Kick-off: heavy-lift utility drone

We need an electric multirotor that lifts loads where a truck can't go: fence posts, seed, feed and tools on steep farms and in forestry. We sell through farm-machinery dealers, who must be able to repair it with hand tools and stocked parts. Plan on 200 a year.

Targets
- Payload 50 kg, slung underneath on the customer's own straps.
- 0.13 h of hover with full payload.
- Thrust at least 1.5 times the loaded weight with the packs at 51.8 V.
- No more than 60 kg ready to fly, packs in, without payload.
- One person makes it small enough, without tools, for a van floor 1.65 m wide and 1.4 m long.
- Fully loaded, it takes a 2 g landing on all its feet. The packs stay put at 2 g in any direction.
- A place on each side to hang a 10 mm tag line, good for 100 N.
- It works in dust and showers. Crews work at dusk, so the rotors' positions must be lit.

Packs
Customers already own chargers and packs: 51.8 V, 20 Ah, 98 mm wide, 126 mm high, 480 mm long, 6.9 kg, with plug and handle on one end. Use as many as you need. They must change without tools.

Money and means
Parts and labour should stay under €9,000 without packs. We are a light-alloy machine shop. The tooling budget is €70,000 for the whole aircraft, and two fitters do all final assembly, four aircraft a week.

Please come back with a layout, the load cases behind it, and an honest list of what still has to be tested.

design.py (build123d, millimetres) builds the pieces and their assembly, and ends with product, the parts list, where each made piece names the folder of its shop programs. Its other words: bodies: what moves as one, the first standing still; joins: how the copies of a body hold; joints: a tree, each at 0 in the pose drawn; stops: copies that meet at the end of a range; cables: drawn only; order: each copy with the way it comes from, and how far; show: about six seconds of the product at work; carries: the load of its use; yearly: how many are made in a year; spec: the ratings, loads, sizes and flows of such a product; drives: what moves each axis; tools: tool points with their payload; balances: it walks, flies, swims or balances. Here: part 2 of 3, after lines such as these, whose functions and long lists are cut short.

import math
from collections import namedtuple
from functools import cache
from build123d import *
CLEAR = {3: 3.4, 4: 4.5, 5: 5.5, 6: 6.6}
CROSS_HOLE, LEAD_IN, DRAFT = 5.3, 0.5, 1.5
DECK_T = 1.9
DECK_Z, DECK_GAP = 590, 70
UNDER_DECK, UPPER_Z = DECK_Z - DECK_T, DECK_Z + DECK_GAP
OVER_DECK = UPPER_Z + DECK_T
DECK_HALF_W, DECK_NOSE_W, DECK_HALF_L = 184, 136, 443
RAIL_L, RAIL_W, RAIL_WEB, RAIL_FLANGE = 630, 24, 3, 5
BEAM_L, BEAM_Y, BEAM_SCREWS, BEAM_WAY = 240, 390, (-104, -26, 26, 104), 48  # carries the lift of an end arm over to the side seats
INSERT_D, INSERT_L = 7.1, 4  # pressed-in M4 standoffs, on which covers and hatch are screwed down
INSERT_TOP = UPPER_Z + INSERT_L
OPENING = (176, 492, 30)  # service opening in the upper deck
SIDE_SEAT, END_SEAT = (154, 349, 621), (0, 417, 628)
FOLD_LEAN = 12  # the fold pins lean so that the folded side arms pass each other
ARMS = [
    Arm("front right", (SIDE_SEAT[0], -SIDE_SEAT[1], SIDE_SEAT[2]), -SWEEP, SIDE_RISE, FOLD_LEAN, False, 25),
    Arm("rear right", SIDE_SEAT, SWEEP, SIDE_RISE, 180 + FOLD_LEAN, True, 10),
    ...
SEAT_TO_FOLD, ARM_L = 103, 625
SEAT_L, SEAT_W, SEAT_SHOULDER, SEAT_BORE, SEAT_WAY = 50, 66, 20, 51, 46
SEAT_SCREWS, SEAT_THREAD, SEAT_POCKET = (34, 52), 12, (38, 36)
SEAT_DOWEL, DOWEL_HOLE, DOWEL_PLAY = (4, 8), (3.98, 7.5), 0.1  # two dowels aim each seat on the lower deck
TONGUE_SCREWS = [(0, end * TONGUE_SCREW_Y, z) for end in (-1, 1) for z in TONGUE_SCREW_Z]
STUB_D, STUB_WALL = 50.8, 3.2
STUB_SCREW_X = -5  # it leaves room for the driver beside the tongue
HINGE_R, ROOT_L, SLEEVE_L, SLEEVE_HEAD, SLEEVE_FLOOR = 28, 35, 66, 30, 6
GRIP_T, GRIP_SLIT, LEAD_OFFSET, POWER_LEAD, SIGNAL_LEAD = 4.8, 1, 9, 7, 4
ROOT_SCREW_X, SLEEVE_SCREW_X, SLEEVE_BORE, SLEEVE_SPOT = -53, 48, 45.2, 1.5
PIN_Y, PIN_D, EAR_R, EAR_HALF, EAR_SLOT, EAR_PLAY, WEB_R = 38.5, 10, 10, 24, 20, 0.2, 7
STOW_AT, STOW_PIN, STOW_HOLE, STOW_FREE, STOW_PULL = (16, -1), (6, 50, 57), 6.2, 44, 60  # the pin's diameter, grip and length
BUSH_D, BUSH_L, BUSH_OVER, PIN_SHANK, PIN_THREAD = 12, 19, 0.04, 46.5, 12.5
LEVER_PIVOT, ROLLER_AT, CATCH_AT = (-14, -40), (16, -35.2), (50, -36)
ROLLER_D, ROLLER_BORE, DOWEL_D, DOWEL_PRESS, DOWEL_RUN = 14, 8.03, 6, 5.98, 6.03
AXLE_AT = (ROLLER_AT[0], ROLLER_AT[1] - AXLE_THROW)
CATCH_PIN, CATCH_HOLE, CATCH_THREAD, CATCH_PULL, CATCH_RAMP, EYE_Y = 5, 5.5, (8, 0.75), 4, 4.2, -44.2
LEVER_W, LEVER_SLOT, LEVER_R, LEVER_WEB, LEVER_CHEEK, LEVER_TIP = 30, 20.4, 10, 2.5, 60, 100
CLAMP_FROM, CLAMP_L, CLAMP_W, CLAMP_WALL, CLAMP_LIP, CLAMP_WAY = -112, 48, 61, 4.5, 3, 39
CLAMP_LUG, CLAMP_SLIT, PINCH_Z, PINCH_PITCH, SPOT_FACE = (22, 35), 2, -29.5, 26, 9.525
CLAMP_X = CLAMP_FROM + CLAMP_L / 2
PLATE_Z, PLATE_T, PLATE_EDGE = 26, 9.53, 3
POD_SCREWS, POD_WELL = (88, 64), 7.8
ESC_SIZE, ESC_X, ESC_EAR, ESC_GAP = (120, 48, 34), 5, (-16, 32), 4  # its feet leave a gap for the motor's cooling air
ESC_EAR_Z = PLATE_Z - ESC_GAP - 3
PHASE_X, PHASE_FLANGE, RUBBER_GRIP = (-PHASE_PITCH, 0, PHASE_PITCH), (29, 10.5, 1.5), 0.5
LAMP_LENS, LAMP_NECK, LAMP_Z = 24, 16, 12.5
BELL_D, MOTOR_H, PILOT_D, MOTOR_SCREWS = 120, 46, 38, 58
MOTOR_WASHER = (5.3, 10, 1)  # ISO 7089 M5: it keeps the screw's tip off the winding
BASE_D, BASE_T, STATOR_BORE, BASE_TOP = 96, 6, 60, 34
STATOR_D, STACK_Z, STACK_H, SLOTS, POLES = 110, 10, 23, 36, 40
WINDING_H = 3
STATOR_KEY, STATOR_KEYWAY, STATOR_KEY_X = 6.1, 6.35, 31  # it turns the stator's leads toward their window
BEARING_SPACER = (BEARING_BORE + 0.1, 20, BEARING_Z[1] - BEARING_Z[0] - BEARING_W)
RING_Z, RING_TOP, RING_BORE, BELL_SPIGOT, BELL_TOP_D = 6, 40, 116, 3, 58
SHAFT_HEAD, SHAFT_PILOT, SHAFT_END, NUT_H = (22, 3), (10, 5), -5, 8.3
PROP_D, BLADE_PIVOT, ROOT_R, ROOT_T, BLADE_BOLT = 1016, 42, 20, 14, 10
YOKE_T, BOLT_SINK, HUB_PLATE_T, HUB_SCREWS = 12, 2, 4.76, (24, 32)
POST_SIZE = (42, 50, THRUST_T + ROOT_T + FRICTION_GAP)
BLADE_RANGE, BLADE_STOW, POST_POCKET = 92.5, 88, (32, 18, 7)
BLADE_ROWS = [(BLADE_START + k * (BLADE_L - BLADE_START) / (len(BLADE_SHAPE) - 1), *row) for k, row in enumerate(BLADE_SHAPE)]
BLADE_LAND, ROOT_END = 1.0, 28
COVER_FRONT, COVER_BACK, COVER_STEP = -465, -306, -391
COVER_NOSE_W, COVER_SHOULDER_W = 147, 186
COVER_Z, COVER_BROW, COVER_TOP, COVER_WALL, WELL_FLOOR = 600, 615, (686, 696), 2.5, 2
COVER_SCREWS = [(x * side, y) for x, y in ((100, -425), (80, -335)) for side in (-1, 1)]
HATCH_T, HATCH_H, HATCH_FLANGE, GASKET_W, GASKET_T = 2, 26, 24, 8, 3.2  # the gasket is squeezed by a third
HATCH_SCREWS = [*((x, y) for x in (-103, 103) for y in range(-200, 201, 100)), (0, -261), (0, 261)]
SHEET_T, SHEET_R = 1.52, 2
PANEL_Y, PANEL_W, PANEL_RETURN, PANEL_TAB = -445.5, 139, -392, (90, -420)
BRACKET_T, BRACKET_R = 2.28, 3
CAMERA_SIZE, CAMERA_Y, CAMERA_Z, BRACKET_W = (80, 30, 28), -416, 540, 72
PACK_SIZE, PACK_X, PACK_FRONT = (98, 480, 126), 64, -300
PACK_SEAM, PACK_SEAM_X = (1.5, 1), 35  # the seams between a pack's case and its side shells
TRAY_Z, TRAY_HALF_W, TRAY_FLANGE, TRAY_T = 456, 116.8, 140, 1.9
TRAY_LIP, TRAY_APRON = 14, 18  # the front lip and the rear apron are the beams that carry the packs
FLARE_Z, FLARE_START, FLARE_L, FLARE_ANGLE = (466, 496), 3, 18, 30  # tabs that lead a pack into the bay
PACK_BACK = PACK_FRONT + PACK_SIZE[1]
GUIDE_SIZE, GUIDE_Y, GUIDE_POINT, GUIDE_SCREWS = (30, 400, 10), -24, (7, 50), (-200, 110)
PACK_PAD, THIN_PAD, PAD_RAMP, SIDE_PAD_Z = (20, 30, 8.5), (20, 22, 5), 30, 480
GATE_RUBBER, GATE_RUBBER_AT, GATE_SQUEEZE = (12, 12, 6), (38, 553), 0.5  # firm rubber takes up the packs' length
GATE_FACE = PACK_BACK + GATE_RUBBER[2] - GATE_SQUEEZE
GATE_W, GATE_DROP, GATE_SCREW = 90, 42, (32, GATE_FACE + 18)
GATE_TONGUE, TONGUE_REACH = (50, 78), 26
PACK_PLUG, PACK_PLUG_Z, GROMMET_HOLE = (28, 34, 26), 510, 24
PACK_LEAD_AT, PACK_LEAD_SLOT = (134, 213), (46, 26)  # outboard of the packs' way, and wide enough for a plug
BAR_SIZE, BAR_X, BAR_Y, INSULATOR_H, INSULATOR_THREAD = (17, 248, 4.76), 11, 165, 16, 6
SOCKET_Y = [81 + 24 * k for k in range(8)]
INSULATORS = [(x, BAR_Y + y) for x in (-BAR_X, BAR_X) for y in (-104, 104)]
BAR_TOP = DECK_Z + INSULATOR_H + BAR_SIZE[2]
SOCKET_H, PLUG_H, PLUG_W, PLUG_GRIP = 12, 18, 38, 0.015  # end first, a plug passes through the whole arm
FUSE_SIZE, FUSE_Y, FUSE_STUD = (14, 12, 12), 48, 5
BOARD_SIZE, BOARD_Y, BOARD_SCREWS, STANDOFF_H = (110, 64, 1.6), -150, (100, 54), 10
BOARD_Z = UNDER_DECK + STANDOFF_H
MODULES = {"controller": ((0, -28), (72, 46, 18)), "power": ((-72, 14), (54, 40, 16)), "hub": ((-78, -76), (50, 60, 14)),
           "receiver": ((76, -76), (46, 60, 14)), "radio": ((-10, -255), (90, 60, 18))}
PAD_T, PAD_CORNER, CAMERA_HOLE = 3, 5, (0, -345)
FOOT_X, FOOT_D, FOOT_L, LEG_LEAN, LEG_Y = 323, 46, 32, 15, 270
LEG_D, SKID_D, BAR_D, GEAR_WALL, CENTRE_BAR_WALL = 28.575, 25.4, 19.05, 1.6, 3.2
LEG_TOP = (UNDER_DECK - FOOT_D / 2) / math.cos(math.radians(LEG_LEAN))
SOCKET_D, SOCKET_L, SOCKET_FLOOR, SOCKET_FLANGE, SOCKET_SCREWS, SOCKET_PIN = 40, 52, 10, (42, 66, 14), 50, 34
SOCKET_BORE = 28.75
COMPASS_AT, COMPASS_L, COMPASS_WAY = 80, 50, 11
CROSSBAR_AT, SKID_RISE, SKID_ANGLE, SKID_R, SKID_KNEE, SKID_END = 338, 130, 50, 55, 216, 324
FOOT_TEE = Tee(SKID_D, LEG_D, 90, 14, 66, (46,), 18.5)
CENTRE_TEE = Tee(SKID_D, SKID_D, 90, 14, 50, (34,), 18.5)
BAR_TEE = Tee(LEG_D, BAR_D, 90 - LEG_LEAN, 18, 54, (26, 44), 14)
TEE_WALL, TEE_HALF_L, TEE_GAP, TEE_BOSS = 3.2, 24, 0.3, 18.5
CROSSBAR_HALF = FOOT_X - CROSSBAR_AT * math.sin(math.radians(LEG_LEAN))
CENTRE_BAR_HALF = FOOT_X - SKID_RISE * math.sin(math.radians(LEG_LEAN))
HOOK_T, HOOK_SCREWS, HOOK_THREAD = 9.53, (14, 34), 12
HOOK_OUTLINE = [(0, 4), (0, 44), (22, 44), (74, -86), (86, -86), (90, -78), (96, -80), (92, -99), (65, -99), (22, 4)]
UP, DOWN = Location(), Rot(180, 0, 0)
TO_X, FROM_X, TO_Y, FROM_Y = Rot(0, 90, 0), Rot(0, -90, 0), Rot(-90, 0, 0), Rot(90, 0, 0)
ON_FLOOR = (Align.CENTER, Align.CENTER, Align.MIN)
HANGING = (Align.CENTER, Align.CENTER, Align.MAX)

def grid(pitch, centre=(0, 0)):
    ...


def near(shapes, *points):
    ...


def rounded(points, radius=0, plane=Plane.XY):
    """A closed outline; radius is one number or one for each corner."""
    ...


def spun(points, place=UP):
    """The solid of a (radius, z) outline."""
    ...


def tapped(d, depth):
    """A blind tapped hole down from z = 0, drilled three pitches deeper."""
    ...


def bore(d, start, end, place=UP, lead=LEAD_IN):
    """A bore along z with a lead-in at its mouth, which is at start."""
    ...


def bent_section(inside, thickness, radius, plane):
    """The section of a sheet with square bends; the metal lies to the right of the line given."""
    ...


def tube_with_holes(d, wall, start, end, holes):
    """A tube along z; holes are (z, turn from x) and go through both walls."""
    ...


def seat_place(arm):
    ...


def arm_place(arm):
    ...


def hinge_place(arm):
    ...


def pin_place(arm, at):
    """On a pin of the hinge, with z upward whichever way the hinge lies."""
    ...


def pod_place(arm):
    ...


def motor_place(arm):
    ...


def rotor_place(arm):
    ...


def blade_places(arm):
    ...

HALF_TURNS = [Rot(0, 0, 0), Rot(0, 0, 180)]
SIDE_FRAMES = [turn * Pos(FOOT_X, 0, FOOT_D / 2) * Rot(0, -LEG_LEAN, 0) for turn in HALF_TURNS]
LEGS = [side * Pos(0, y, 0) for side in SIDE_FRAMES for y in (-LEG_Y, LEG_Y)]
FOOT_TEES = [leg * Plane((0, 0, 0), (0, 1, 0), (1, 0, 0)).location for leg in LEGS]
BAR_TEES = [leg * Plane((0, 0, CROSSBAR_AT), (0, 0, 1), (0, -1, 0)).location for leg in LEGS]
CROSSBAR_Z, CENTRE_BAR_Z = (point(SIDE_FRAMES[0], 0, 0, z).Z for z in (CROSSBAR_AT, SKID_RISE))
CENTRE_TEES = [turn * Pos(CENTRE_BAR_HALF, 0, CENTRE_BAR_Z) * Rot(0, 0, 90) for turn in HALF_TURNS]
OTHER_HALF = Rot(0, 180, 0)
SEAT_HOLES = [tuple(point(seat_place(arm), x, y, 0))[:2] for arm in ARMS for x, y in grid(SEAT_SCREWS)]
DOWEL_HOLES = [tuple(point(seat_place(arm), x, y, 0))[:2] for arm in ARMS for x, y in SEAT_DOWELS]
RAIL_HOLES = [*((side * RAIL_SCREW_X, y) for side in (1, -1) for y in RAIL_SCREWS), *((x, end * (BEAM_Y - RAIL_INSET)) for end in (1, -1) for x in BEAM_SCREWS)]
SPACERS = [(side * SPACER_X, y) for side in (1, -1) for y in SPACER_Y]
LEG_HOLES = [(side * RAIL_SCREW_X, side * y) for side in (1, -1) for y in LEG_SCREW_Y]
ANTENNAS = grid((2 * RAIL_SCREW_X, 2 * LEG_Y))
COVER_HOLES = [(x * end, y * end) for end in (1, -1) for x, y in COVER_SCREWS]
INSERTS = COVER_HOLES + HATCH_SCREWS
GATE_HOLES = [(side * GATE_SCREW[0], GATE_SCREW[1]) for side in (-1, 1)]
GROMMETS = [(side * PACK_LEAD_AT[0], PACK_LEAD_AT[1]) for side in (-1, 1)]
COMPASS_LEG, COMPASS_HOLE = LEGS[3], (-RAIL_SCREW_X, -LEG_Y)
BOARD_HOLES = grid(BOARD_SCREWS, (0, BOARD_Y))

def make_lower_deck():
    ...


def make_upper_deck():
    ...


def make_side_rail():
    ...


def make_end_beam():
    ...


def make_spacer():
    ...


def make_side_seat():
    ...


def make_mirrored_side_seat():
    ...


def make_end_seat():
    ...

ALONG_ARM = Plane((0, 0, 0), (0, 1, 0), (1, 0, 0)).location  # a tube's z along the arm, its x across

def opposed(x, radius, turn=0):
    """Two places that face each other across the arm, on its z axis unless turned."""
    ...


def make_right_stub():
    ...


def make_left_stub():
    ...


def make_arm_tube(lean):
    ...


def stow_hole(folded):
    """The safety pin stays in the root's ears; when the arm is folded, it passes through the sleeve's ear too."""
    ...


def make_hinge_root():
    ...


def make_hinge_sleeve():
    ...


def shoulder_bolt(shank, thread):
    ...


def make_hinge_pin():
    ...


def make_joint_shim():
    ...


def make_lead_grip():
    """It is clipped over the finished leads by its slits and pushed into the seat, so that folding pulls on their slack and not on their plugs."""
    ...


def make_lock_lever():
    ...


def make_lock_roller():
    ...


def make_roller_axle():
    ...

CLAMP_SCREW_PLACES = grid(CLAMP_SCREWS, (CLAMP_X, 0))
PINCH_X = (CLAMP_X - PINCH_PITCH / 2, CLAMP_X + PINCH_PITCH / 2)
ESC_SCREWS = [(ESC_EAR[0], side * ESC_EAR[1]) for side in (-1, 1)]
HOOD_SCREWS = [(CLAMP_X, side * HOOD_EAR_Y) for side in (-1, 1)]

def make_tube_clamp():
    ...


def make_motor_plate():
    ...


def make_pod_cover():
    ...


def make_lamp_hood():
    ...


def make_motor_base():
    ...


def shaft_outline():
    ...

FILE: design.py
def make_motor_shaft():
    with BuildPart() as part:
        revolve(rounded(shaft_outline(), plane=Plane.XZ), Axis.Z)
    return part.part


def make_bearing_spacer():
    """The shaft nut clamps both inner rings through it."""
    inner, outer, length = BEARING_SPACER
    with BuildPart() as part:
        Cylinder(outer / 2, length, align=ON_FLOOR)
        Hole(inner / 2)
    return part.part


def hub_outline():
    x, y = POST_SIZE[0] / 2, POST_SIZE[1] / 2
    return rounded([(-BLADE_PIVOT - 16, -15), (-x, -y), (x, -y), (BLADE_PIVOT + 16, -15), (BLADE_PIVOT + 16, 15), (x, y), (-x, y), (-BLADE_PIVOT - 16, 15)], [14, 3, 3, 14, 14, 3, 3, 14])


def make_hub_yoke():
    with BuildPart() as part:
        extrude(hub_outline(), YOKE_T)
        # The post's corners stop the folded blades
        with BuildSketch(Plane.XY.offset(YOKE_T)):
            RectangleRounded(*POST_SIZE[:2], 3)
            RectangleRounded(*POST_POCKET, mode=Mode.SUBTRACT)
        extrude(amount=POST_SIZE[2])
        add(bore(SHAFT_PILOT[0], 0, YOKE_T), mode=Mode.SUBTRACT)
        with GridLocations(*HUB_SCREWS, 2, 2):
            Hole(CLEAR[5] / 2)
        with GridLocations(2 * BLADE_PIVOT, 0, 2, 1):
            Hole(8 / 2)
        with Locations(*[(side * BLADE_PIVOT, 0, YOKE_T) for side in (-1, 1)]):
            Hole(BLADE_BOLT / 2, BOLT_SINK)
    return part.part


def make_hub_plate():
    with BuildPart() as part:
        extrude(hub_outline(), HUB_PLATE_T)
        with GridLocations(*HUB_SCREWS, 2, 2):
            Hole(CLEAR[5] / 2)
        with GridLocations(2 * BLADE_PIVOT, 0, 2, 1):
            Hole((BLADE_BOLT + 0.1) / 2)
    return part.part


BOLT_SHANK, BOLT_THREAD = BOLT_SINK + POST_SIZE[2] + HUB_PLATE_T, YOKE_T - BOLT_SINK


def make_blade_bolt():
    return shoulder_bolt(BOLT_SHANK, BOLT_THREAD)


def blade_points(row, hand, side):
    """From the leading edge (+y) to the trailing edge: the upper face (1), the camber line (0) or the lower face (-1)."""
    span, chord, thickness, angle, camber, sweep = row
    points = []
    for k in range(11):
        t = 0.01 * k + 0.009 * k * k
        y = chord * (0.5 - t)
        swell = (thickness - BLADE_LAND) * 2.6 * math.sqrt(t) * (1 - t)
        points.append(Vector(span, y + sweep, hand * (y * math.tan(math.radians(angle)) + 4 * camber * t * (1 - t)) + side * (BLADE_LAND + swell) / 2))
    return points


def blade_section(row, hand):
    upper, lower = blade_points(row, hand, 1), blade_points(row, hand, -1)
    steps = list(range(len(upper)))
    return Face(Wire([Edge.make_spline(upper, parameters=steps), Edge.make_line(upper[-1], lower[-1]),
                      Edge.make_spline(lower[::-1], parameters=steps), Edge.make_line(lower[0], upper[0])]))


def root_outline():
    return rounded([(-ROOT_R, -ROOT_R), (ROOT_END, -ROOT_R), (ROOT_END, ROOT_R), (-ROOT_R, ROOT_R)], [ROOT_R - 1, 3, 3, ROOT_R - 1])


def blade(hand):
    """A blade about its pivot; hand 1 pulls away from its motor, -1 pushes toward it."""
    with BuildPart() as part:
        extrude(root_outline(), ROOT_T / 2, taper=2)
        mirror(about=Plane.XY)
        loft([blade_section(row, hand) for row in BLADE_ROWS])
        Hole((BLADE_BOLT + 0.1) / 2)
    return part.part


def make_puller_blade():
    return blade(1)


def make_pusher_blade():
    return blade(-1)


# ---------------------------------------------------------------- covers
def cover_body(inset):
    nose, shoulder, step = COVER_NOSE_W - inset, COVER_SHOULDER_W - inset, COVER_STEP + inset
    right = [(nose, COVER_FRONT + inset), (nose, step), (shoulder, step), (shoulder, COVER_BACK - inset)]
    radii = [16 - inset, 6 + inset, 14 - inset, 14 - inset]
    slope = math.degrees(math.atan2(COVER_TOP[1] - COVER_TOP[0], COVER_BACK - COVER_FRONT))
    with BuildPart() as part:
        extrude(rounded(right + [(-x, y) for x, y in right[::-1]], radii + radii[::-1], Plane.XY.offset(COVER_Z)), 110, taper=DRAFT)
        split(bisect_by=Plane(Pos(0, COVER_FRONT, COVER_TOP[0] - inset) * Rot(slope, 0, 0)), keep=Keep.BOTTOM)
        fillet(part.faces().sort_by(Axis.Z)[-1].edges(), 6 - inset)
    return part.part


def cover_well(radius, floor):
    return spun([(0, floor), (radius, floor), (radius + 1, 700), (0, 700)])


@cache
def cover_skin():
    with BuildPart() as part:
        add(cover_body(0))
        with Locations(*COVER_SCREWS):
            add(cover_well(5, INSERT_TOP + WELL_FLOOR), mode=Mode.SUBTRACT)
    return part.part


def make_end_cover():
    with BuildPart() as room:
        add(cover_body(COVER_WALL))
        with Locations(*COVER_SCREWS):
            add(cover_well(7.2, INSERT_TOP), mode=Mode.SUBTRACT)
    with BuildPart() as part:
        add(cover_skin())
        add(room.part, mode=Mode.SUBTRACT)
        # The shoulders stand on the upper deck, and leave the side seats bare
        skirt = COVER_STEP - 8
        extrude(rounded([(skirt - 3, COVER_Z - 1), (skirt, OVER_DECK), (0, OVER_DECK), (0, COVER_Z - 1)], plane=Plane.YZ), 200, both=True, mode=Mode.SUBTRACT)
        # The brow, and the notch for the arm
        with BuildSketch(Plane.XZ.offset(-COVER_FRONT + 1)):
            add(rounded([(-123, COVER_Z - 1), (-111, COVER_BROW), (111, COVER_BROW), (123, COVER_Z - 1)], [0, 24, 24, 0]))
            add(rounded([(-38, COVER_Z), (-35, 670), (35, 670), (38, COVER_Z)], [0, 22, 22, 0]))
        extrude(amount=-14, mode=Mode.SUBTRACT)
        with Locations(*[(x, y, INSERT_TOP) for x, y in COVER_SCREWS]):
            Hole(CLEAR[4] / 2, 2 * COVER_WALL)
    return part.part


def hatch_body(skin):
    """The hatch's inside (skin 0) or outside."""
    length, width, radius = OPENING
    with BuildPart() as part:
        with BuildSketch():
            RectangleRounded(length + 2 * skin, width + 2 * skin, radius + skin)
        extrude(amount=HATCH_H + skin, taper=15)
        fillet(part.edges().group_by(Axis.Z)[-1], 8 + skin)
    return part.part


def hatch_flange():
    with BuildSketch() as sketch:
        RectangleRounded(OPENING[0] + 2 * HATCH_FLANGE, OPENING[1] + 2 * HATCH_FLANGE, OPENING[2] + HATCH_FLANGE)
    return sketch.sketch


def make_hatch():
    with BuildPart() as part:
        extrude(hatch_flange(), HATCH_T)
        add(hatch_body(HATCH_T))
        add(hatch_body(0), mode=Mode.SUBTRACT)
        with Locations(*HATCH_SCREWS):
            Hole(CLEAR[4] / 2)
    return part.part


def make_hatch_gasket():
    with BuildPart() as part:
        with BuildSketch():
            RectangleRounded(OPENING[0] + 2 * GASKET_W, OPENING[1] + 2 * GASKET_W, OPENING[2] + GASKET_W)
            RectangleRounded(*OPENING, mode=Mode.SUBTRACT)
        extrude(amount=GASKET_T)
    return part.part


PANEL_Z = (DECK_Z + 2, UPPER_Z - 1)
NOSE_SCREWS = [(y, -END_SEAT[1] - x) for x, y in grid(SEAT_SCREWS)]  # the rear pair, then the front pair


def panel_openings():
    """In the panel's face (x, z): the notch for the arm, and vents behind the cover's skirt."""
    with BuildSketch() as sketch:
        add(rounded([(-28, UPPER_Z), (-28, 603), (28, 603), (28, UPPER_Z)], [0, 26, 26, 0]))
        with Locations((-80, 638), (80, 638)):
            with GridLocations(11, 0, 6, 1):
                SlotOverall(28, 5, rotation=90)
    return sketch.sketch


def make_end_panel():
    with BuildPart() as part:
        plan = [(-PANEL_W, PANEL_RETURN), (-PANEL_W, PANEL_Y), (PANEL_W, PANEL_Y), (PANEL_W, PANEL_RETURN)]
        extrude(bent_section(plan, SHEET_T, SHEET_R, Plane.XY.offset(PANEL_Z[0])), PANEL_Z[1] - PANEL_Z[0])
        tab = [(PANEL_Y, PANEL_Z[0] + 1), (PANEL_Y, UNDER_DECK), (PANEL_TAB[1], UNDER_DECK)]
        extrude(bent_section(tab, SHEET_T, SHEET_R, Plane.YZ), PANEL_TAB[0], both=True)
        extrude(Plane.XZ.offset(-PANEL_Y) * panel_openings(), SHEET_T, mode=Mode.SUBTRACT)
        with Locations(*NOSE_SCREWS[2:]):
            Hole(CLEAR[5] / 2, UPPER_Z)
    return part.part


CAMERA_SCREWS = [(x, CAMERA_Z) for x in (-24, 24)]
BRACKET_END, BRACKET_LOW, CAMERA_WAY = -390, CAMERA_Z - 13, 10


def make_camera_bracket():
    with BuildPart() as part:
        inner = CAMERA_Y + BRACKET_T
        line = [(BRACKET_END, UNDER_DECK - BRACKET_T), (inner, UNDER_DECK - BRACKET_T), (inner, BRACKET_LOW)]
        extrude(bent_section(line, BRACKET_T, BRACKET_R, Plane.YZ), BRACKET_W / 2, both=True)
        with Locations(*NOSE_SCREWS[:2]):
            Hole(CLEAR[5] / 2, UPPER_Z)
        with BuildSketch(Plane.XZ.offset(-inner)):
            with Locations(*CAMERA_SCREWS):
                Circle(CLEAR[4] / 2)
            with Locations((0, CAMERA_Z)):
                Circle(CAMERA_WAY / 2)
        extrude(amount=BRACKET_T, mode=Mode.SUBTRACT)
    return part.part


# ---------------------------------------------------------------- battery bay
TRAY_WINDOWS = [PACK_FRONT + PACK_SIZE[1] * share for share in (0.27, 0.73)]
FLOOR_WINDOW, SIDE_WINDOW, FLOOR_WINDOW_X, SIDE_WINDOW_Z = (64, 180, 12), (196, 84, 12), 60, 520
TRAY_FRONT, APRON_Y, LIP_HALF_W, TRAY_HOLE = PACK_FRONT + 4, PACK_BACK + 6, 112, 6


def flare_section():
    """In plan: a tab of the right wall, bent outward."""
    knee = Vector(TRAY_HALF_W + TRAY_T + SHEET_R, PACK_BACK + FLARE_START)
    sides = []
    for radius in (SHEET_R, SHEET_R + TRAY_T):
        corner = knee + Vector(-radius, radius * math.tan(math.radians(FLARE_ANGLE / 2)))
        tip = knee + Vector(-radius, FLARE_L).rotate(Axis.Z, -FLARE_ANGLE)
        sides.append([(corner.X, PACK_BACK), (corner.X, corner.Y), (tip.X, tip.Y)])
    return rounded(sides[0] + sides[1][::-1], [0, SHEET_R, 0, 0, SHEET_R + TRAY_T, 0], Plane.XY.offset(FLARE_Z[0]))


def make_battery_tray():
    with BuildPart() as part:
        w = TRAY_HALF_W
        line = [(-TRAY_FLANGE, UNDER_DECK), (-w, UNDER_DECK), (-w, TRAY_Z), (w, TRAY_Z), (w, UNDER_DECK), (TRAY_FLANGE, UNDER_DECK)]
        extrude(bent_section(line, TRAY_T, SHEET_R, Plane.XZ.offset(-PACK_BACK)), PACK_BACK - TRAY_FRONT)
        flare = extrude(flare_section(), FLARE_Z[1] - FLARE_Z[0])
        mirror(flare, Plane.YZ)
        lip = [(PACK_FRONT, TRAY_Z + TRAY_LIP), (PACK_FRONT, TRAY_Z), (TRAY_FRONT + 1, TRAY_Z)]
        apron = [(PACK_BACK - 1, TRAY_Z), (APRON_Y, TRAY_Z), (APRON_Y, TRAY_Z - TRAY_APRON)]
        for edge in (lip, apron):
            extrude(bent_section(edge, TRAY_T, SHEET_R, Plane.YZ), LIP_HALF_W, both=True)
        with BuildSketch(Plane.XY.offset(TRAY_Z)):
            with Locations(*[(x, y) for x in (-FLOOR_WINDOW_X, FLOOR_WINDOW_X) for y in TRAY_WINDOWS]):
                RectangleRounded(*FLOOR_WINDOW)
            with Locations(*[(0, y) for y in GUIDE_SCREWS]):
                Circle(CLEAR[4] / 2)
        extrude(amount=-TRAY_T, mode=Mode.SUBTRACT)
        with BuildSketch(Plane.YZ):
            with Locations(*[(y, SIDE_WINDOW_Z) for y in TRAY_WINDOWS]):
                RectangleRounded(*SIDE_WINDOW)
        extrude(amount=TRAY_FLANGE, both=True, mode=Mode.SUBTRACT)
        with Locations(*SPACERS):
            Hole(TRAY_HOLE / 2, UPPER_Z)
    return part.part


def make_battery_guide():
    """It parts the two packs, and its pointed end leads them in."""
    x, y, (tip, taper) = GUIDE_SIZE[0] / 2, GUIDE_SIZE[1] / 2, GUIDE_POINT
    with BuildPart() as part:
        extrude(rounded([(x, -y), (x, y - taper), (tip / 2, y), (-tip / 2, y), (-x, y - taper), (-x, -y)], [2, 30, 3, 3, 30, 2]), GUIDE_SIZE[2])
        with Locations(*[(0, y - GUIDE_Y) for y in GUIDE_SCREWS]):
            Hole(4 / 2)
    return part.part


def pad_section(size):
    """A pad hangs from z = 0, with its ramp toward +y."""
    _, length, thickness = size
    return rounded([(0, 0), (length, 0), (length - thickness / math.tan(math.radians(PAD_RAMP)), -thickness), (0, -thickness)], plane=Plane.YZ)


def ramped_pad(size):
    with BuildPart() as part:
        extrude(pad_section(size), size[0] / 2, both=True)
    return part.part


def make_battery_pad():
    return ramped_pad(PACK_PAD)


def make_thin_pad():
    return ramped_pad(THIN_PAD)


GATE_END = GATE_SCREW[1] + 10


def gate_plate():
    """What lies against the deck: two tongues reach over the packs, and press them down."""
    (inner, outer), tip, root = GATE_TONGUE, PACK_BACK - TONGUE_REACH, GATE_FACE + 2 * BRACKET_T + BRACKET_R
    right = [(inner, root), (inner, tip), (outer, tip), (outer, GATE_END)]
    return rounded(right + [(-x, y) for x, y in right[::-1]], [2, 4, 4, 4, 4, 4, 4, 2], Plane.XY.offset(UNDER_DECK))


def make_battery_gate():
    with BuildPart() as part:
        inner = GATE_FACE + BRACKET_T
        line = [(GATE_END, UNDER_DECK - BRACKET_T), (inner, UNDER_DECK - BRACKET_T), (inner, UNDER_DECK - GATE_DROP)]
        extrude(bent_section(line, BRACKET_T, BRACKET_R, Plane.YZ), GATE_W / 2, both=True)
        extrude(gate_plate(), -BRACKET_T)
        with Locations(*GATE_HOLES):
            Hole(CLEAR[5] / 2, UPPER_Z)
    return part.part


def make_gate_rubber():
    with BuildPart() as part:
        Box(*GATE_RUBBER, align=ON_FLOOR)
    return part.part


def make_bus_bar():
    with BuildPart() as part:
        with BuildSketch():
            RectangleRounded(*BAR_SIZE[:2], 3)
            with Locations(*[(0, y - BAR_Y) for y in SOCKET_Y]):
                Circle(8.2 / 2, mode=Mode.SUBTRACT)
            with Locations(*[(0, y - BAR_Y) for _, y in INSULATORS[:2]]):
                Circle(CLEAR[4] / 2, mode=Mode.SUBTRACT)
            with GridLocations(0, 2 * (BAR_Y - FUSE_Y), 1, 2):
                Circle((FUSE_STUD + 0.2) / 2, mode=Mode.SUBTRACT)
        extrude(amount=BAR_SIZE[2])
    return part.part


def make_signal_board():
    with BuildPart() as part:
        Box(*BOARD_SIZE, align=ON_FLOOR)
        with GridLocations(*BOARD_SCREWS, 2, 2):
            Hole(3.2 / 2)
    return part.part


def make_damping_pad():
    with BuildPart() as part:
        with BuildSketch():
            RectangleRounded(*MODULES["controller"][1][:2], PAD_CORNER)
        extrude(amount=PAD_T)
    return part.part


# ---------------------------------------------------------------- landing gear
def make_side_hook():
    with BuildPart() as part:
        extrude(rounded(HOOK_OUTLINE, [0, 0, 12, 5, 4, 2, 2, 8, 12, 8]), HOOK_T / 2, both=True)
        with Locations(*[Pos(0, z, 0) * FROM_X for z in HOOK_SCREWS]):
            add(tapped(5, HOOK_THREAD), mode=Mode.SUBTRACT)
    return part.part


SOCKET_FACE = Rot(0, LEG_LEAN, 0)  # the socket's top, which lies against the deck


def make_leg_socket():
    with BuildPart() as part:
        with BuildSketch(Plane.XY.offset(-SOCKET_FLANGE[2])):
            RectangleRounded(*SOCKET_FLANGE[:2], 14)
        extrude(amount=2 * SOCKET_FLANGE[2])
        Cylinder(SOCKET_D / 2, SOCKET_L, align=HANGING)
        split(bisect_by=Plane(SOCKET_FACE), keep=Keep.BOTTOM)
        add(bore(SOCKET_BORE, -SOCKET_L, -SOCKET_FLOOR), mode=Mode.SUBTRACT)
        Hole(COMPASS_WAY / 2)
        with Locations(*[SOCKET_FACE * Pos(0, side * SOCKET_SCREWS / 2, 0) for side in (-1, 1)]):
            Hole(5 / 2, 17)
        for side, d in ((1, CROSS_HOLE), (-1, 5)):
            with Locations(Pos(side * SOCKET_D / 2, 0, -SOCKET_PIN) * TO_X):
                Hole(d / 2, SOCKET_D / 2)
    return part.part


LEG_SPAN = (FOOT_TEE.stop, LEG_TOP - SOCKET_FLOOR)
LEG_DRILLED = [(FOOT_TEE.bolts[0], 0), (CROSSBAR_AT, 90), (LEG_TOP - SOCKET_PIN, 0)]


def bar_layout(half, tee):
    """A crossbar's ends and holes, from its middle."""
    return tee.stop - half, half - tee.stop, [(side * (half - at), 0) for side in (-1, 1) for at in tee.bolts]


def make_leg():
    return tube_with_holes(LEG_D, GEAR_WALL, *LEG_SPAN, LEG_DRILLED)


def make_crossbar():
    return tube_with_holes(BAR_D, GEAR_WALL, *bar_layout(CROSSBAR_HALF, BAR_TEE))


def make_centre_bar():
    return tube_with_holes(SKID_D, CENTRE_BAR_WALL, *bar_layout(CENTRE_BAR_HALF, CENTRE_TEE))


SKID_CROWN = SKID_KNEE - SKID_RISE / math.tan(math.radians(SKID_ANGLE))
SKID_WALL = 2.1
SKID_HOLES = [Pos(0, -LEG_Y, 0) * TO_X, Pos(0, LEG_Y, 0) * TO_X, Pos(0, 0, SKID_RISE) * Rot(0, LEG_LEAN, 0)]


def make_skid():
    with BuildPart() as part:
        with BuildLine(Plane.YZ):
            FilletPolyline((-SKID_END, 0), (-SKID_KNEE, 0), (-SKID_CROWN, SKID_RISE), (SKID_CROWN, SKID_RISE), (SKID_KNEE, 0), (SKID_END, 0), radius=SKID_R)
        with BuildSketch(Plane.XZ.offset(SKID_END)):
            Circle(SKID_D / 2)
            Circle(SKID_D / 2 - SKID_WALL, mode=Mode.SUBTRACT)
        sweep()
        with Locations(*SKID_HOLES):
            Hole(CROSS_HOLE / 2, SKID_D)
    return part.part


def tee_bolts(tee):
    """(x, y, height of the boss) of each bolt."""
    along = Vector(1, 0).rotate(Axis.Z, tee.angle)
    return [(0, 0, TEE_BOSS), *((along.X * at, along.Y * at, tee.boss) for at in tee.bolts)]


def tee_skin(tee):
    """Half a tee before it is hollowed: the run along x, the branch at its angle; the ends are coned for draft."""
    run, branch = tee.run / 2 + TEE_WALL, tee.branch / 2 + TEE_WALL
    neck = min(branch, run - 1)
    with BuildPart() as part:
        add(spun([(0, -TEE_HALF_L), (run, 1.5 - TEE_HALF_L), (run, TEE_HALF_L - 1.5), (0, TEE_HALF_L)], TO_X))
        flare = [(neck, 0), (neck, tee.stop - 8)] if neck < branch else [(branch, 0)]
        add(spun([(0, 0), *flare, (branch, tee.stop - 1), (branch, tee.length - 1.5), (0, tee.length)], Rot(0, 0, tee.angle) * TO_X))
        for x, y, height in tee_bolts(tee):
            with Locations((x, y)):
                Cone(6.5, 5.5, height, align=ON_FLOOR)
        split(bisect_by=Plane.XY.offset(TEE_GAP))
    return part.part


def tee_shell(tee):
    """The two halves stand a gap apart, so that the bolts clamp the tubes."""
    neck = min(tee.branch / 2 - 1.5, tee.run / 2 - 1.2)
    with BuildPart() as part:
        add(tee_skin(tee))
        with Locations(TO_X):
            Cylinder(tee.run / 2, 2 * TEE_HALF_L + 2, mode=Mode.SUBTRACT)
        add(spun([(0, 0), (neck, 0), (neck, tee.stop - 2.5), (tee.branch / 2, tee.stop - 0.2), (tee.branch / 2, tee.length + 1), (0, tee.length + 1)], Rot(0, 0, tee.angle) * TO_X),
            mode=Mode.SUBTRACT)
        with Locations(*[(x, y) for x, y, _ in tee_bolts(tee)]):
            Hole(5.3 / 2)
    return part.part


BAR_TEE_MATE = BAR_TEE._replace(angle=180 - BAR_TEE.angle)


def make_foot_tee():
    return tee_shell(FOOT_TEE)


def make_centre_tee():
    return tee_shell(CENTRE_TEE)


def make_right_bar_tee():
    return tee_shell(BAR_TEE)


def make_left_bar_tee():
    return tee_shell(BAR_TEE_MATE)


FOOT_FLOOR = 5


def foot_skin():
    with BuildPart() as part:
        Cylinder(FOOT_D / 2, FOOT_L, align=ON_FLOOR)
        fillet(part.edges().group_by(Axis.Z)[-1], 8)
    return part.part


def make_foot():
    with BuildPart() as part:
        add(foot_skin())
        add(bore(SKID_D - 1, 0, FOOT_L - FOOT_FLOOR), mode=Mode.SUBTRACT)
    return part.part


# ---------------------------------------------------------------- bought parts
def hex_socket(across, top, depth):
    with BuildPart() as part:
        with BuildSketch(Plane.XY.offset(top)):
            RegularPolygon(across / 2, 6, major_radius=False)
        extrude(amount=-depth)
    return part.part


def screw(d, length, head, key):
    """head is the (radius, z) outline from the bearing face up."""
    with BuildPart() as part:
        add(spun([(0, -length), (0.38 * d, -length), (d / 2, 0.12 * d - length), (d / 2, 0), *head, (0, head[-1][1])]))
        add(hex_socket(key, head[-1][1], 0.55 * head[-1][1]), mode=Mode.SUBTRACT)
    return part.part


@cache
def cap_screw(d, length):
    r, key = {3: (2.75, 2.5), 4: (3.5, 3), 5: (4.25, 4)}[d]
    return screw(d, length, [(r, 0), (r, 0.9 * d), (r - 0.08 * d, d)], key)


@cache
def button_screw(d, length):
    r, key = 0.95 * d, {3: 2, 4: 2.5, 5: 3}[d]
    return screw(d, length, [(r, 0), (r, 0.08 * d), (0.86 * d, 0.22 * d), (0.4 * d, 0.55 * d)], key)


def make_lock_nut(d, across, height, total):
    with BuildPart() as part:
        add(hex_socket(across, height, height))
        Cylinder(0.46 * across, total, align=ON_FLOOR)
        Hole(d / 2)
    return part.part


def make_ring(inner, outer, height):
    return spun([(inner / 2, 0), (outer / 2, 0), (outer / 2, height), (inner / 2, height)])


def make_dowel(d, length):
    r, ease = d / 2, d / 10
    return spun([(0, 0), (r - ease, 0), (r, ease), (r, length - ease), (r - ease, length), (0, length)])


def make_safety_pin():
    r, length = STOW_PIN[0] / 2, STOW_PIN[2]
    return spun([(0, -length), (r - 0.5, -length), (r, 1 - length), (r, 0), (4.5, 0), (4.5, 2), (3.5, 4), (3.5, 8), (6, 10), (6, 12), (2.5, 12), (2.5, 14), (0, 14)])


CHEEK_T, CATCH_COLLAR = (LEVER_W - LEVER_SLOT) / 2, 3

def make_catch_body():
    """It is screwed into the upper cheek of the lever, whose face is z = 0."""
    r, way, top = CATCH_THREAD[0] / 2, CATCH_PIN / 2 + 0.03, CATCH_COLLAR
    with BuildPart() as part:
        add(hex_socket(10, top, top))
        Cylinder(r, CHEEK_T, align=HANGING)
        Hole(way)
        with Locations((0, 0, top - 1)):
            Cylinder(way + 0.6, CATCH_PULL + 1, align=HANGING, mode=Mode.SUBTRACT)
    return part.part


def make_catch_plunger():
    r, tip, collar, top = CATCH_PIN / 2, -CHEEK_T - CATCH_PULL, CATCH_COLLAR - 1 - CATCH_PULL, CATCH_COLLAR
    return spun([(0, tip), (r - 0.8, tip), (r, tip + 0.8), (r, collar - 1), (r + 0.5, collar - 1), (r + 0.5, collar), (r, collar), (r, top),
                 (5, top), (5, top + 4), (7, top + 6), (7, top + 8), (5, top + 9), (0, top + 9)])


def make_shaft_nut():
    with BuildPart() as part:
        add(spun([(7.5, 0), (10.1, 0), (12, 1.2), (12, 5.5), (10.5, 5.5), (10.5, NUT_H), (7.5, NUT_H)]))
        with PolarLocations(12, 4):
            Box(2.6, 4, 3 * NUT_H, mode=Mode.SUBTRACT)
    return part.part


def make_stator():
    top = STACK_Z + STACK_H
    with BuildPart() as part:
        with BuildSketch(Plane.XY.offset(STACK_Z)):
            Circle(STATOR_D / 2)
            Circle(STATOR_BORE / 2, mode=Mode.SUBTRACT)
            with Locations((STATOR_KEY_X, 0)):
                Circle(STATOR_KEY / 2)
            with PolarLocations(STATOR_D / 2, SLOTS):
                Rectangle(4, 2, mode=Mode.SUBTRACT)
        extrude(amount=STACK_H)
        revolve(rounded([(36, STACK_Z - WINDING_H), (52, STACK_Z - WINDING_H), (52, top + WINDING_H), (36, top + WINDING_H)], 2.5, Plane.XZ), Axis.Z)
    return part.part


def make_magnet_ring():
    with BuildPart() as part:
        with BuildSketch(Plane.XY.offset(RING_Z)):
            Circle(BELL_D / 2)
            Circle(RING_BORE / 2, mode=Mode.SUBTRACT)
        extrude(amount=RING_TOP - RING_Z)
        with BuildSketch(Plane.XY.offset(STACK_Z)):
            with PolarLocations(STATOR_D / 2 + 2.1, POLES):
                Rectangle(3, 7)
        extrude(amount=STACK_H)
    return part.part


def case(size, radius=4):
    with BuildPart() as part:
        with BuildSketch():
            RectangleRounded(*size[:2], radius)
        extrude(amount=size[2])
        chamfer(part.edges().group_by(Axis.Z)[-1], 1)
    return part.part


def make_speed_controller():
    length, width, height = ESC_SIZE
    with BuildPart() as part:
        with BuildSketch(Plane.XY.offset(PLATE_Z - ESC_GAP)):
            with Locations((ESC_X, 0)):
                RectangleRounded(length, width, 5)
        extrude(amount=-height)
        with BuildSketch(Plane.XY.offset(ESC_EAR_Z)):
            with Locations((ESC_EAR[0], 0)):
                SlotCenterToCenter(2 * ESC_EAR[1], 10, rotation=90)
        extrude(amount=3)
        with BuildSketch(Plane.XY.offset(PLATE_Z)):
            with Locations(*ESC_SCREWS):
                Circle(4.5)
            with Locations(*[(ESC_X + side * (length / 2 - 5), 0) for side in (-1, 1)]):
                Rectangle(8, width - 16)
        extrude(amount=-ESC_GAP)
        with Locations(*ESC_SCREWS):
            Hole(CLEAR[4] / 2)
        with Locations((-51, 0, PLATE_Z)):
            Box(6, 6, 5.5, align=ON_FLOOR)
    return part.part


def make_arm_lamp():
    """Its neck lies in the hood's notch, between lens and body."""
    with BuildPart() as part:
        with BuildSketch(Plane.XZ) as outline:
            Polygon((0, -4), (LAMP_NECK / 2, -4), (LAMP_NECK / 2, 0), (LAMP_LENS / 2, 0), (LAMP_LENS / 2, 13), (0, 13), align=None)
            fillet(near(outline.vertices(), (LAMP_LENS / 2, 13)), 10)
        revolve(axis=Axis.Z)
        with Locations((-2.5, 0, -3.4)):
            Box(2 * LAMP_Z - 5, 20, 6, align=HANGING)
    return part.part


def make_radio():
    size = MODULES["radio"][1]
    with BuildPart() as part:
        add(case(size))
        with BuildSketch(Plane.XY.offset(size[2])):
            RectangleRounded(40, 40, 4)
            Circle(18, mode=Mode.SUBTRACT)
            Circle(8)
            with PolarLocations(13, 5):
                Rectangle(12, 2)
        extrude(amount=7)
    return part.part


def make_camera():
    width, depth, height = CAMERA_SIZE
    with BuildPart() as part:
        with BuildSketch(Plane.XZ):
            SlotOverall(width, height)
        extrude(amount=depth)
        with Locations(*[Pos(x, -depth, 0) * FROM_Y for x in (-25, 25)]):
            Hole(9, 2)
        with Locations(*[Pos(x, 0, 0) * TO_Y for x, _ in CAMERA_SCREWS]):
            Hole(2, 9)
    return part.part


def make_status_lamp():
    with BuildPart() as part:
        Cylinder(9, 8, align=ON_FLOOR)
        fillet(part.edges().group_by(Axis.Z)[-1], 7)
    return part.part


def pack_seam():
    (width, depth), (_, length, height) = PACK_SEAM, PACK_SIZE
    with BuildPart() as part:
        with BuildSketch(Plane.YZ):
            Rectangle(length + 2, height + 2)
            RectangleRounded(length - 2 * depth, height - 2 * depth, 3, mode=Mode.SUBTRACT)
        extrude(amount=width / 2, both=True)
    return part.part


def make_battery():
    width, length, height = PACK_SIZE
    with BuildPart() as part:
        Box(width, length, height, align=(Align.CENTER, Align.MIN, Align.MIN))
        fillet(part.edges(), 4)
        with Locations(*[(side * PACK_SEAM_X, length / 2, height / 2) for side in (-1, 1)]):
            add(pack_seam(), mode=Mode.SUBTRACT)
        # The handle and the socket for its plug, on the rear face
        with BuildSketch(Plane.XY.offset(14)):
            with Locations((0, length)):
                RectangleRounded(80, 64, 12)
                RectangleRounded(60, 46, 5, mode=Mode.SUBTRACT)
        extrude(amount=10)
        with Locations(Pos(0, length, PACK_PLUG_Z - TRAY_Z) * TO_Y):
            Hole(7, 10)
    return part.part


def make_battery_plug():
    with BuildPart() as part:
        add(case(PACK_PLUG))
        Cylinder(7 + PLUG_GRIP, 10, align=HANGING)
    return part.part


def make_power_socket():
    with BuildPart() as part:
        add(case((PLUG_W, 18, SOCKET_H), 3))
        with GridLocations(2 * BAR_X, 0, 2, 1):
            Cylinder(4, BAR_SIZE[2] + 1, align=HANGING)
        extrude(plug_key(SOCKET_H), -8, mode=Mode.SUBTRACT)
    return part.part


def plug_key(z, grip=0):
    half = 6 + grip
    return rounded([(-16, -half), (12, -half), (16, -2), (16, 2), (12, half), (-16, half)], plane=Plane.XY.offset(z))


def make_power_plug():
    with BuildPart() as part:
        add(case((PLUG_W, 20, PLUG_H), 3))
        extrude(plug_key(0, PLUG_GRIP), -8)
    return part.part


def make_insulator():
    return spun([(0, INSULATOR_THREAD), (2, INSULATOR_THREAD), (2, 0), (6, 0), (6, INSULATOR_H), (2, INSULATOR_H), (2, INSULATOR_H - INSULATOR_THREAD), (0, INSULATOR_H - INSULATOR_THREAD)])


def make_grommet():
    r = GROMMET_HOLE / 2
    return spun([(r - 2.5, -2), (r + 1, -2), (r + 1, 0), (r, 0), (r, DECK_T), (r + 1, DECK_T), (r + 1, DECK_T + 2), (r - 2.5, DECK_T + 2)])


def make_pack_grommet():
    with BuildPart() as part:
        for z, thickness, rim in ((-2, 2, 2), (0, DECK_T, 0), (DECK_T, 2, 2)):
            with BuildSketch(Plane.XY.offset(z)):
                SlotOverall(*(size + rim for size in PACK_LEAD_SLOT), rotation=90)
                SlotOverall(*(size - 12 for size in PACK_LEAD_SLOT), rotation=90, mode=Mode.SUBTRACT)
            extrude(amount=thickness)
    return part.part


def make_cable_bush():
    r, end = COMPASS_WAY / 2, -RAIL_FLANGE - DECK_T
    return spun([(r - 1.5, end), (r - 0.5, end), (r + 0.02, end + 1), (r + 0.02, 0), (r + 1, 0), (r + 1, 1.5), (r - 1.5, 1.5)])


def make_feed_fuse():
    with BuildPart() as part:
        add(case(FUSE_SIZE, 2))
        Cylinder(FUSE_STUD / 2, BAR_SIZE[2] + 1, align=HANGING)
    return part.part


def make_compass():
    r = (LEG_D + RUBBER_GRIP) / 2 - GEAR_WALL
    return spun([(0, 0), (r - 2, 0), (r, 3), (r, COMPASS_L - 3), (r - 2, COMPASS_L), (0, COMPASS_L)])


ANTENNA_STUD = 9


def make_link_antenna():
    return spun([(0, -ANTENNA_STUD), (3, -ANTENNA_STUD), (3, 0), (7, 0), (7, 14), (4.5, 22), (3.5, 130), (2, 133), (0, 133)])


def make_satellite_antenna():
    return spun([(0, -ANTENNA_STUD), (3, -ANTENNA_STUD), (3, 0), (8, 0), (13, 6), (13, 50), (9, 56), (0, 56)])


def make_thumb_screw():
    return spun([(0, -10), (2.5, -10), (2.5, 0), (5, 0), (5, 7), (9, 7), (9, 12), (0, 12)])


def make_clinch_nut():
    return spun([(2.5, -0.9), (3.2, -0.9), (3.2, 0), (4.35, 0), (4.35, 2), (2.5, 2)])


# ---------------------------------------------------------------- assembly
SIDE_ARMS, END_ARMS = ARMS[:4], ARMS[4:]
SEAT_ARMS = {"Side seat": SIDE_ARMS[1::2], "Mirrored side seat": SIDE_ARMS[::2], "End seat": END_ARMS}
RIGHT_ARMS, LEFT_ARMS = ([arm for arm in ARMS if arm.roll % 180 == lean % 180] for lean in (FOLD_LEAN, -FOLD_LEAN))
UPRIGHT_ARMS, INVERTED_ARMS = ([arm for arm in ARMS if arm.inverted == inverted] for inverted in (False, True))
RAILS = [turn * Pos(DECK_HALF_W, 0, DECK_Z) for turn in HALF_TURNS]
BEAMS = [turn * Pos(0, BEAM_Y, DECK_Z) * Rot(0, 0, 90) for turn in HALF_TURNS]
# Each bolt of a tee as (place, half its grip); the heads face outward
BAR_TEE_BOLTS = [[(place * Pos(x, y, 0) * (DOWN if k % 2 else UP), h) for x, y, h in tee_bolts(BAR_TEE)] for k, place in enumerate(BAR_TEES)]
LONG_BOLTS = [*((place * Pos(x, y, 0), h) for places, tee in ((FOOT_TEES, FOOT_TEE), (CENTRE_TEES, CENTRE_TEE)) for place in places for x, y, h in tee_bolts(tee)),
              *(bolts[0] for bolts in BAR_TEE_BOLTS)]
SHORT_BOLTS = [bolt for bolts in BAR_TEE_BOLTS for bolt in bolts[1:]]
SEAT_STACK = {**dict.fromkeys(range(24), 0), 16: BRACKET_T, 17: BRACKET_T, **dict.fromkeys((18, 19, 22, 23), SHEET_T)}  # what else each lower seat screw holds
GATE_PADS = [Pos(side * PACK_X, PACK_BACK - TONGUE_REACH + THIN_PAD[1], UNDER_DECK - BRACKET_T) * HALF_TURNS[1] for side in (-1, 1)]
SIDE_PADS = [Pos(side * TRAY_HALF_W, TRAY_FRONT, SIDE_PAD_Z) * facing for side, facing in ((-1, FROM_X), (1, TO_X))]
MODULE_PLACES = {name: Pos(*at, DECK_Z + PAD_T * (name == "controller")) for name, (at, _) in MODULES.items()}


def each(places, part, *local):
    """A copy of the part at each local place (or at the origin) of each place."""
    return [place * spot * part for place in places for spot in local or [UP]]


def at(points, z, facing=UP):
    return [Pos(x, y, z) * facing for x, y in points]


if __name__ == "__main__":
    arms, hinges, pods, motors, rotors = ([find(arm) for arm in ARMS] for find in (arm_place, hinge_place, pod_place, motor_place, rotor_place))
    blades = [place for arm in ARMS for place in blade_places(arm)]
    fold_pins, catches, stow_pins = ([pin_place(arm, spot) for arm in ARMS] for spot in ((0, PIN_Y), CATCH_AT, stow_hole(True)))
    stub_start = Pos(-SEAT_TO_FOLD - SEAT_SHOULDER, 0, 0) * ALONG_ARM
    on_deck, world = Pos(0, 0, DECK_Z), [UP]
    assembly = Compound(children=[
        Pos(0, 0, UNDER_DECK) * make_lower_deck(),  # Lower deck-1
        Pos(0, 0, UPPER_Z) * make_upper_deck(),  # Upper deck-1
        *each(RAILS, make_side_rail()),  # Side rail
        *each(BEAMS, make_end_beam()),  # End beam
        *each(at(SPACERS, DECK_Z), make_spacer()),  # Spacer
        *each(map(seat_place, SEAT_ARMS["Side seat"]), make_side_seat()),  # Side seat
        *each(map(seat_place, SEAT_ARMS["Mirrored side seat"]), make_mirrored_side_seat()),  # Mirrored side seat
        *each(map(seat_place, SEAT_ARMS["End seat"]), make_end_seat()),  # End seat
        *each(at(DOWEL_HOLES, UNDER_DECK + 0.1), make_dowel(*SEAT_DOWEL)),  # Seat dowel
        *[Pos(x, y, UNDER_DECK - SEAT_STACK[k]) * DOWN * button_screw(5, 12) for k, (x, y) in enumerate(SEAT_HOLES)],  # Lower seat screw
        *each(at(SEAT_HOLES + SPACERS, OVER_DECK), button_screw(5, 12)),  # Deck screw
        *each(at(RAIL_HOLES, UNDER_DECK, DOWN) + at(RAIL_HOLES, OVER_DECK), button_screw(5, 8)),  # Rail screw
        *each(RAILS, button_screw(5, 12), *[Pos(spot) * TO_X for spot in TONGUE_SCREWS]),  # Tongue screw
        *each(RAILS, make_side_hook(), FROM_Y),  # Side hook
        *each(RAILS, cap_screw(5, 12), *[Pos(-RAIL_WEB, 0, z) * FROM_X for z in HOOK_SCREWS]),  # Hook screw
        # Covers
        *each(at(INSERTS, UPPER_Z), make_ring(4, INSERT_D, INSERT_L)),  # Deck insert
        *each(HALF_TURNS, make_end_cover()),  # End cover
        *each(at(COVER_HOLES, INSERT_TOP + WELL_FLOOR), button_screw(4, 6)),  # Cover screw
        *each(HALF_TURNS, make_end_panel()),  # End panel
        Pos(0, 0, OVER_DECK) * make_hatch_gasket(),  # Hatch gasket-1
        Pos(0, 0, INSERT_TOP) * make_hatch(),  # Hatch-1
        *each(at(HATCH_SCREWS, INSERT_TOP + HATCH_T), button_screw(4, 6)),  # Hatch screw
        # Batteries
        UP * make_battery_tray(),  # Battery tray-1
        *each(at(SPACERS, UNDER_DECK - TRAY_T, DOWN), button_screw(5, 12)),  # Tray screw
        Pos(0, GUIDE_Y, TRAY_Z) * make_battery_guide(),  # Battery guide-1
        *each(at([(0, y) for y in GUIDE_SCREWS], TRAY_Z - TRAY_T, DOWN), button_screw(4, 10)),  # Guide screw
        *each(at([(-PACK_X, PACK_FRONT), (PACK_X, PACK_FRONT)], UNDER_DECK), make_battery_pad()),  # Battery pad
        *each(at([(-PACK_X, PACK_FRONT), (PACK_X, PACK_FRONT)], TRAY_Z), make_battery()),  # Battery
        *each(at([(-PACK_X, PACK_BACK), (PACK_X, PACK_BACK)], PACK_PLUG_Z, TO_Y), make_battery_plug()),  # Battery plug
        UP * make_battery_gate(),  # Battery gate-1
        *each(GATE_PADS + SIDE_PADS, make_thin_pad()),  # Thin pad
        *each(at([(-GATE_RUBBER_AT[0], GATE_FACE), (GATE_RUBBER_AT[0], GATE_FACE)], GATE_RUBBER_AT[1], FROM_Y), make_gate_rubber()),  # Gate rubber
        *each(at(GATE_HOLES, UNDER_DECK - BRACKET_T, DOWN), make_thumb_screw()),  # Thumb screw
        *each(at(GATE_HOLES, DECK_Z), make_clinch_nut()),  # Clinch nut
        # Electrics
        Pos(*CAMERA_HOLE, UNDER_DECK) * make_grommet(),  # Grommet-1
        *each(at(GROMMETS, UNDER_DECK), make_pack_grommet()),  # Pack grommet
        Pos(*COMPASS_HOLE, DECK_Z + RAIL_FLANGE) * make_cable_bush(),  # Cable bush-1
        *each(at(INSULATORS, DECK_Z), make_insulator()),  # Insulator
        *each(at(INSULATORS, UNDER_DECK, DOWN), button_screw(4, 6)),  # Insulator screw
        *each(at([(-BAR_X, BAR_Y), (BAR_X, BAR_Y)], DECK_Z + INSULATOR_H), make_bus_bar()),  # Bus bar
        *each(at(INSULATORS, BAR_TOP), cap_screw(4, 10)),  # Bar screw
        *each(at([(0, y) for y in SOCKET_Y], BAR_TOP), make_power_socket()),  # Power socket
        *each(at([(0, y) for y in SOCKET_Y], BAR_TOP + SOCKET_H), make_power_plug()),  # Power plug
        Pos(BAR_X, FUSE_Y, BAR_TOP) * make_feed_fuse(),  # Feed fuse-1
        *each(at(BOARD_HOLES, UNDER_DECK), make_ring(3, 4.2, STANDOFF_H)),  # Standoff
        Pos(0, BOARD_Y, BOARD_Z) * make_signal_board(),  # Signal board-1
        *each(at(BOARD_HOLES, BOARD_Z + BOARD_SIZE[2]), button_screw(3, 6)),  # Board screw
        Pos(*MODULES["controller"][0], DECK_Z) * make_damping_pad(),  # Damping pad-1
        MODULE_PLACES["controller"] * case(MODULES["controller"][1]),  # Flight controller-1
        MODULE_PLACES["power"] * case(MODULES["power"][1]),  # Power unit-1
        MODULE_PLACES["hub"] * case(MODULES["hub"][1]),  # CAN hub-1
        MODULE_PLACES["receiver"] * case(MODULES["receiver"][1]),  # Satellite receiver-1
        MODULE_PLACES["radio"] * make_radio(),  # Radio-1
        COMPASS_LEG * Pos(0, 0, COMPASS_AT) * make_compass(),  # Compass-1
        *each(at(ANTENNAS[::2], OVER_DECK), make_link_antenna()),  # Link antenna
        *each(at(ANTENNAS[1::2], OVER_DECK), make_satellite_antenna()),  # Satellite antenna
        UP * make_camera_bracket(),  # Camera bracket-1
        Pos(0, CAMERA_Y, CAMERA_Z) * make_camera(),  # Camera-1
        Pos(0, CAMERA_Y - CAMERA_SIZE[1], CAMERA_Z) * FROM_Y * make_status_lamp(),  # Status lamp-1
        *each([Pos(x, CAMERA_Y + BRACKET_T, z) * TO_Y for x, z in CAMERA_SCREWS], button_screw(4, 8)),  # Camera screw
        # Landing gear
        *each(LEGS, make_leg_socket(), Pos(0, 0, LEG_TOP)),  # Leg socket
        *each(at(LEG_HOLES, DECK_Z + RAIL_FLANGE), cap_screw(5, 16)),  # Socket screw
        *each(LEGS, button_screw(5, 40), Pos(SOCKET_D / 2, 0, LEG_TOP - SOCKET_PIN) * TO_X),  # Leg screw
        *each(LEGS, make_leg()),  # Leg
        *each(SIDE_FRAMES, make_skid()),  # Skid
        *each(at([(0, -LEG_Y), (0, LEG_Y)], CROSSBAR_Z, ALONG_ARM), make_crossbar()),  # Crossbar
        Pos(0, 0, CENTRE_BAR_Z) * TO_X * make_centre_bar(),  # Centre bar-1
        *each(FOOT_TEES, make_foot_tee(), UP, OTHER_HALF),  # Foot tee
        *each(CENTRE_TEES, make_centre_tee(), UP, OTHER_HALF),  # Centre tee
        *each(BAR_TEES, make_right_bar_tee()),  # Right bar tee
        *each(BAR_TEES, make_left_bar_tee(), OTHER_HALF),  # Left bar tee
        *each([place * Pos(0, 0, half) for place, half in LONG_BOLTS], button_screw(5, 45)),  # Tee bolt
        *each([place * Pos(0, 0, half) for place, half in SHORT_BOLTS], cap_screw(5, 35)),  # Crossbar bolt
        *each([place * Pos(0, 0, -half) * DOWN for place, half in LONG_BOLTS + SHORT_BOLTS], make_lock_nut(5, 8, 4.7, 6.2)),  # Tee nut
        *each(SIDE_FRAMES, make_foot(), *[end * Pos(0, 0, SKID_END + FOOT_FLOOR - FOOT_L) for end in (FROM_Y, TO_Y)]),  # Foot
        # Folds
        *each(map(arm_place, RIGHT_ARMS), make_right_stub(), stub_start),  # Right stub
        *each(map(arm_place, LEFT_ARMS), make_left_stub(), stub_start),  # Left stub
        *each(arms, cap_screw(5, 10), *opposed(STUB_SCREW_X - SEAT_TO_FOLD, SEAT_W / 2, 90)),  # Stub screw
        *each(hinges, make_hinge_root()),  # Hinge root
        *each(hinges, button_screw(5, 8), *opposed(ROOT_SCREW_X, STUB_D / 2)),  # Root screw
        *each(pods, make_lead_grip(), Pos(-ARM_L - SEAT_TO_FOLD - SEAT_SHOULDER - GRIP_T, 0, 0) * ALONG_ARM),  # Lead grip
        *each(hinges, make_joint_shim(), FROM_X),  # Joint shim
        *each(hinges, make_hinge_sleeve()),  # Hinge sleeve
        *each(hinges, make_ring(PIN_D, BUSH_D + BUSH_OVER, BUSH_L), Pos(0, PIN_Y, -BUSH_L / 2)),  # Hinge bush
        *each(fold_pins, make_hinge_pin(), Pos(0, 0, EAR_HALF)),  # Hinge pin
        *each(fold_pins, make_lock_nut(8, 13, 6.8, 9.2), Pos(0, 0, -EAR_HALF) * DOWN),  # Hinge nut
        *each(hinges, make_lock_lever()),  # Lock lever
        *each(hinges, make_lock_roller(), Pos(*ROLLER_AT)),  # Lock roller
        *each(hinges, make_roller_axle(), Pos(*AXLE_AT)),  # Roller axle
        *each(hinges, make_lock_nut(6, 10, 5.2, 7), Pos(*AXLE_AT, -LEVER_W / 2) * DOWN),  # Axle nut
        *each(hinges, make_dowel(DOWEL_D, LEVER_W), Pos(*LEVER_PIVOT, -LEVER_W / 2)),  # Lever dowel
        *each(catches, make_catch_body(), Pos(0, 0, LEVER_W / 2)),  # Catch body
        *each(catches, make_catch_plunger(), Pos(0, 0, LEVER_W / 2)),  # Catch plunger
        *each(stow_pins, make_safety_pin(), Pos(0, 0, EAR_HALF)),  # Safety pin
        # Arms and pods
        *each(map(arm_place, RIGHT_ARMS), make_arm_tube(FOLD_LEAN), ALONG_ARM),  # Right arm tube
        *each(map(arm_place, LEFT_ARMS), make_arm_tube(-FOLD_LEAN), ALONG_ARM),  # Left arm tube
        *each(hinges, button_screw(5, 6), *opposed(SLEEVE_SCREW_X, HINGE_R - SLEEVE_SPOT)),  # Sleeve screw
        *each(pods, make_tube_clamp()),  # Tube clamp
        *each(pods, cap_screw(5, 20), *[Pos(x, -CLAMP_LUG[0] / 2, PINCH_Z) * FROM_Y for x in PINCH_X]),  # Pinch screw
        *each(pods, button_screw(5, 10), *opposed(CLAMP_X, CLAMP_W / 2, 90)),  # Tube screw
        *each(pods, make_motor_plate(), Pos(0, 0, PLATE_Z)),  # Motor plate
        *each(motors, button_screw(5, 18), *at(CLAMP_SCREW_PLACES, 0)),  # Plate screw
        *each(pods, make_speed_controller()),  # Speed controller
        *each(pods, cap_screw(4, 12), *at(ESC_SCREWS, ESC_EAR_Z, DOWN)),  # Controller screw
        *each(pods, make_pod_cover()),  # Pod cover
        *each(pods, cap_screw(4, 8), *at(grid(POD_SCREWS), PLATE_Z - 3, DOWN)),  # Pod screw
        *each(motors, make_lamp_hood()),  # Lamp hood
        *each(motors, button_screw(3, 8), *at(HOOD_SCREWS, 2.5)),  # Hood screw
        *each(motors, make_arm_lamp(), Pos(CLAMP_FROM, 0, LAMP_Z) * FROM_X),  # Arm lamp
        # Motors
        *each(motors, make_motor_base()),  # Motor base
        *each(pods, make_ring(*MOTOR_WASHER), *at(grid((MOTOR_SCREWS, MOTOR_SCREWS)), PLATE_Z, DOWN)),  # Motor washer
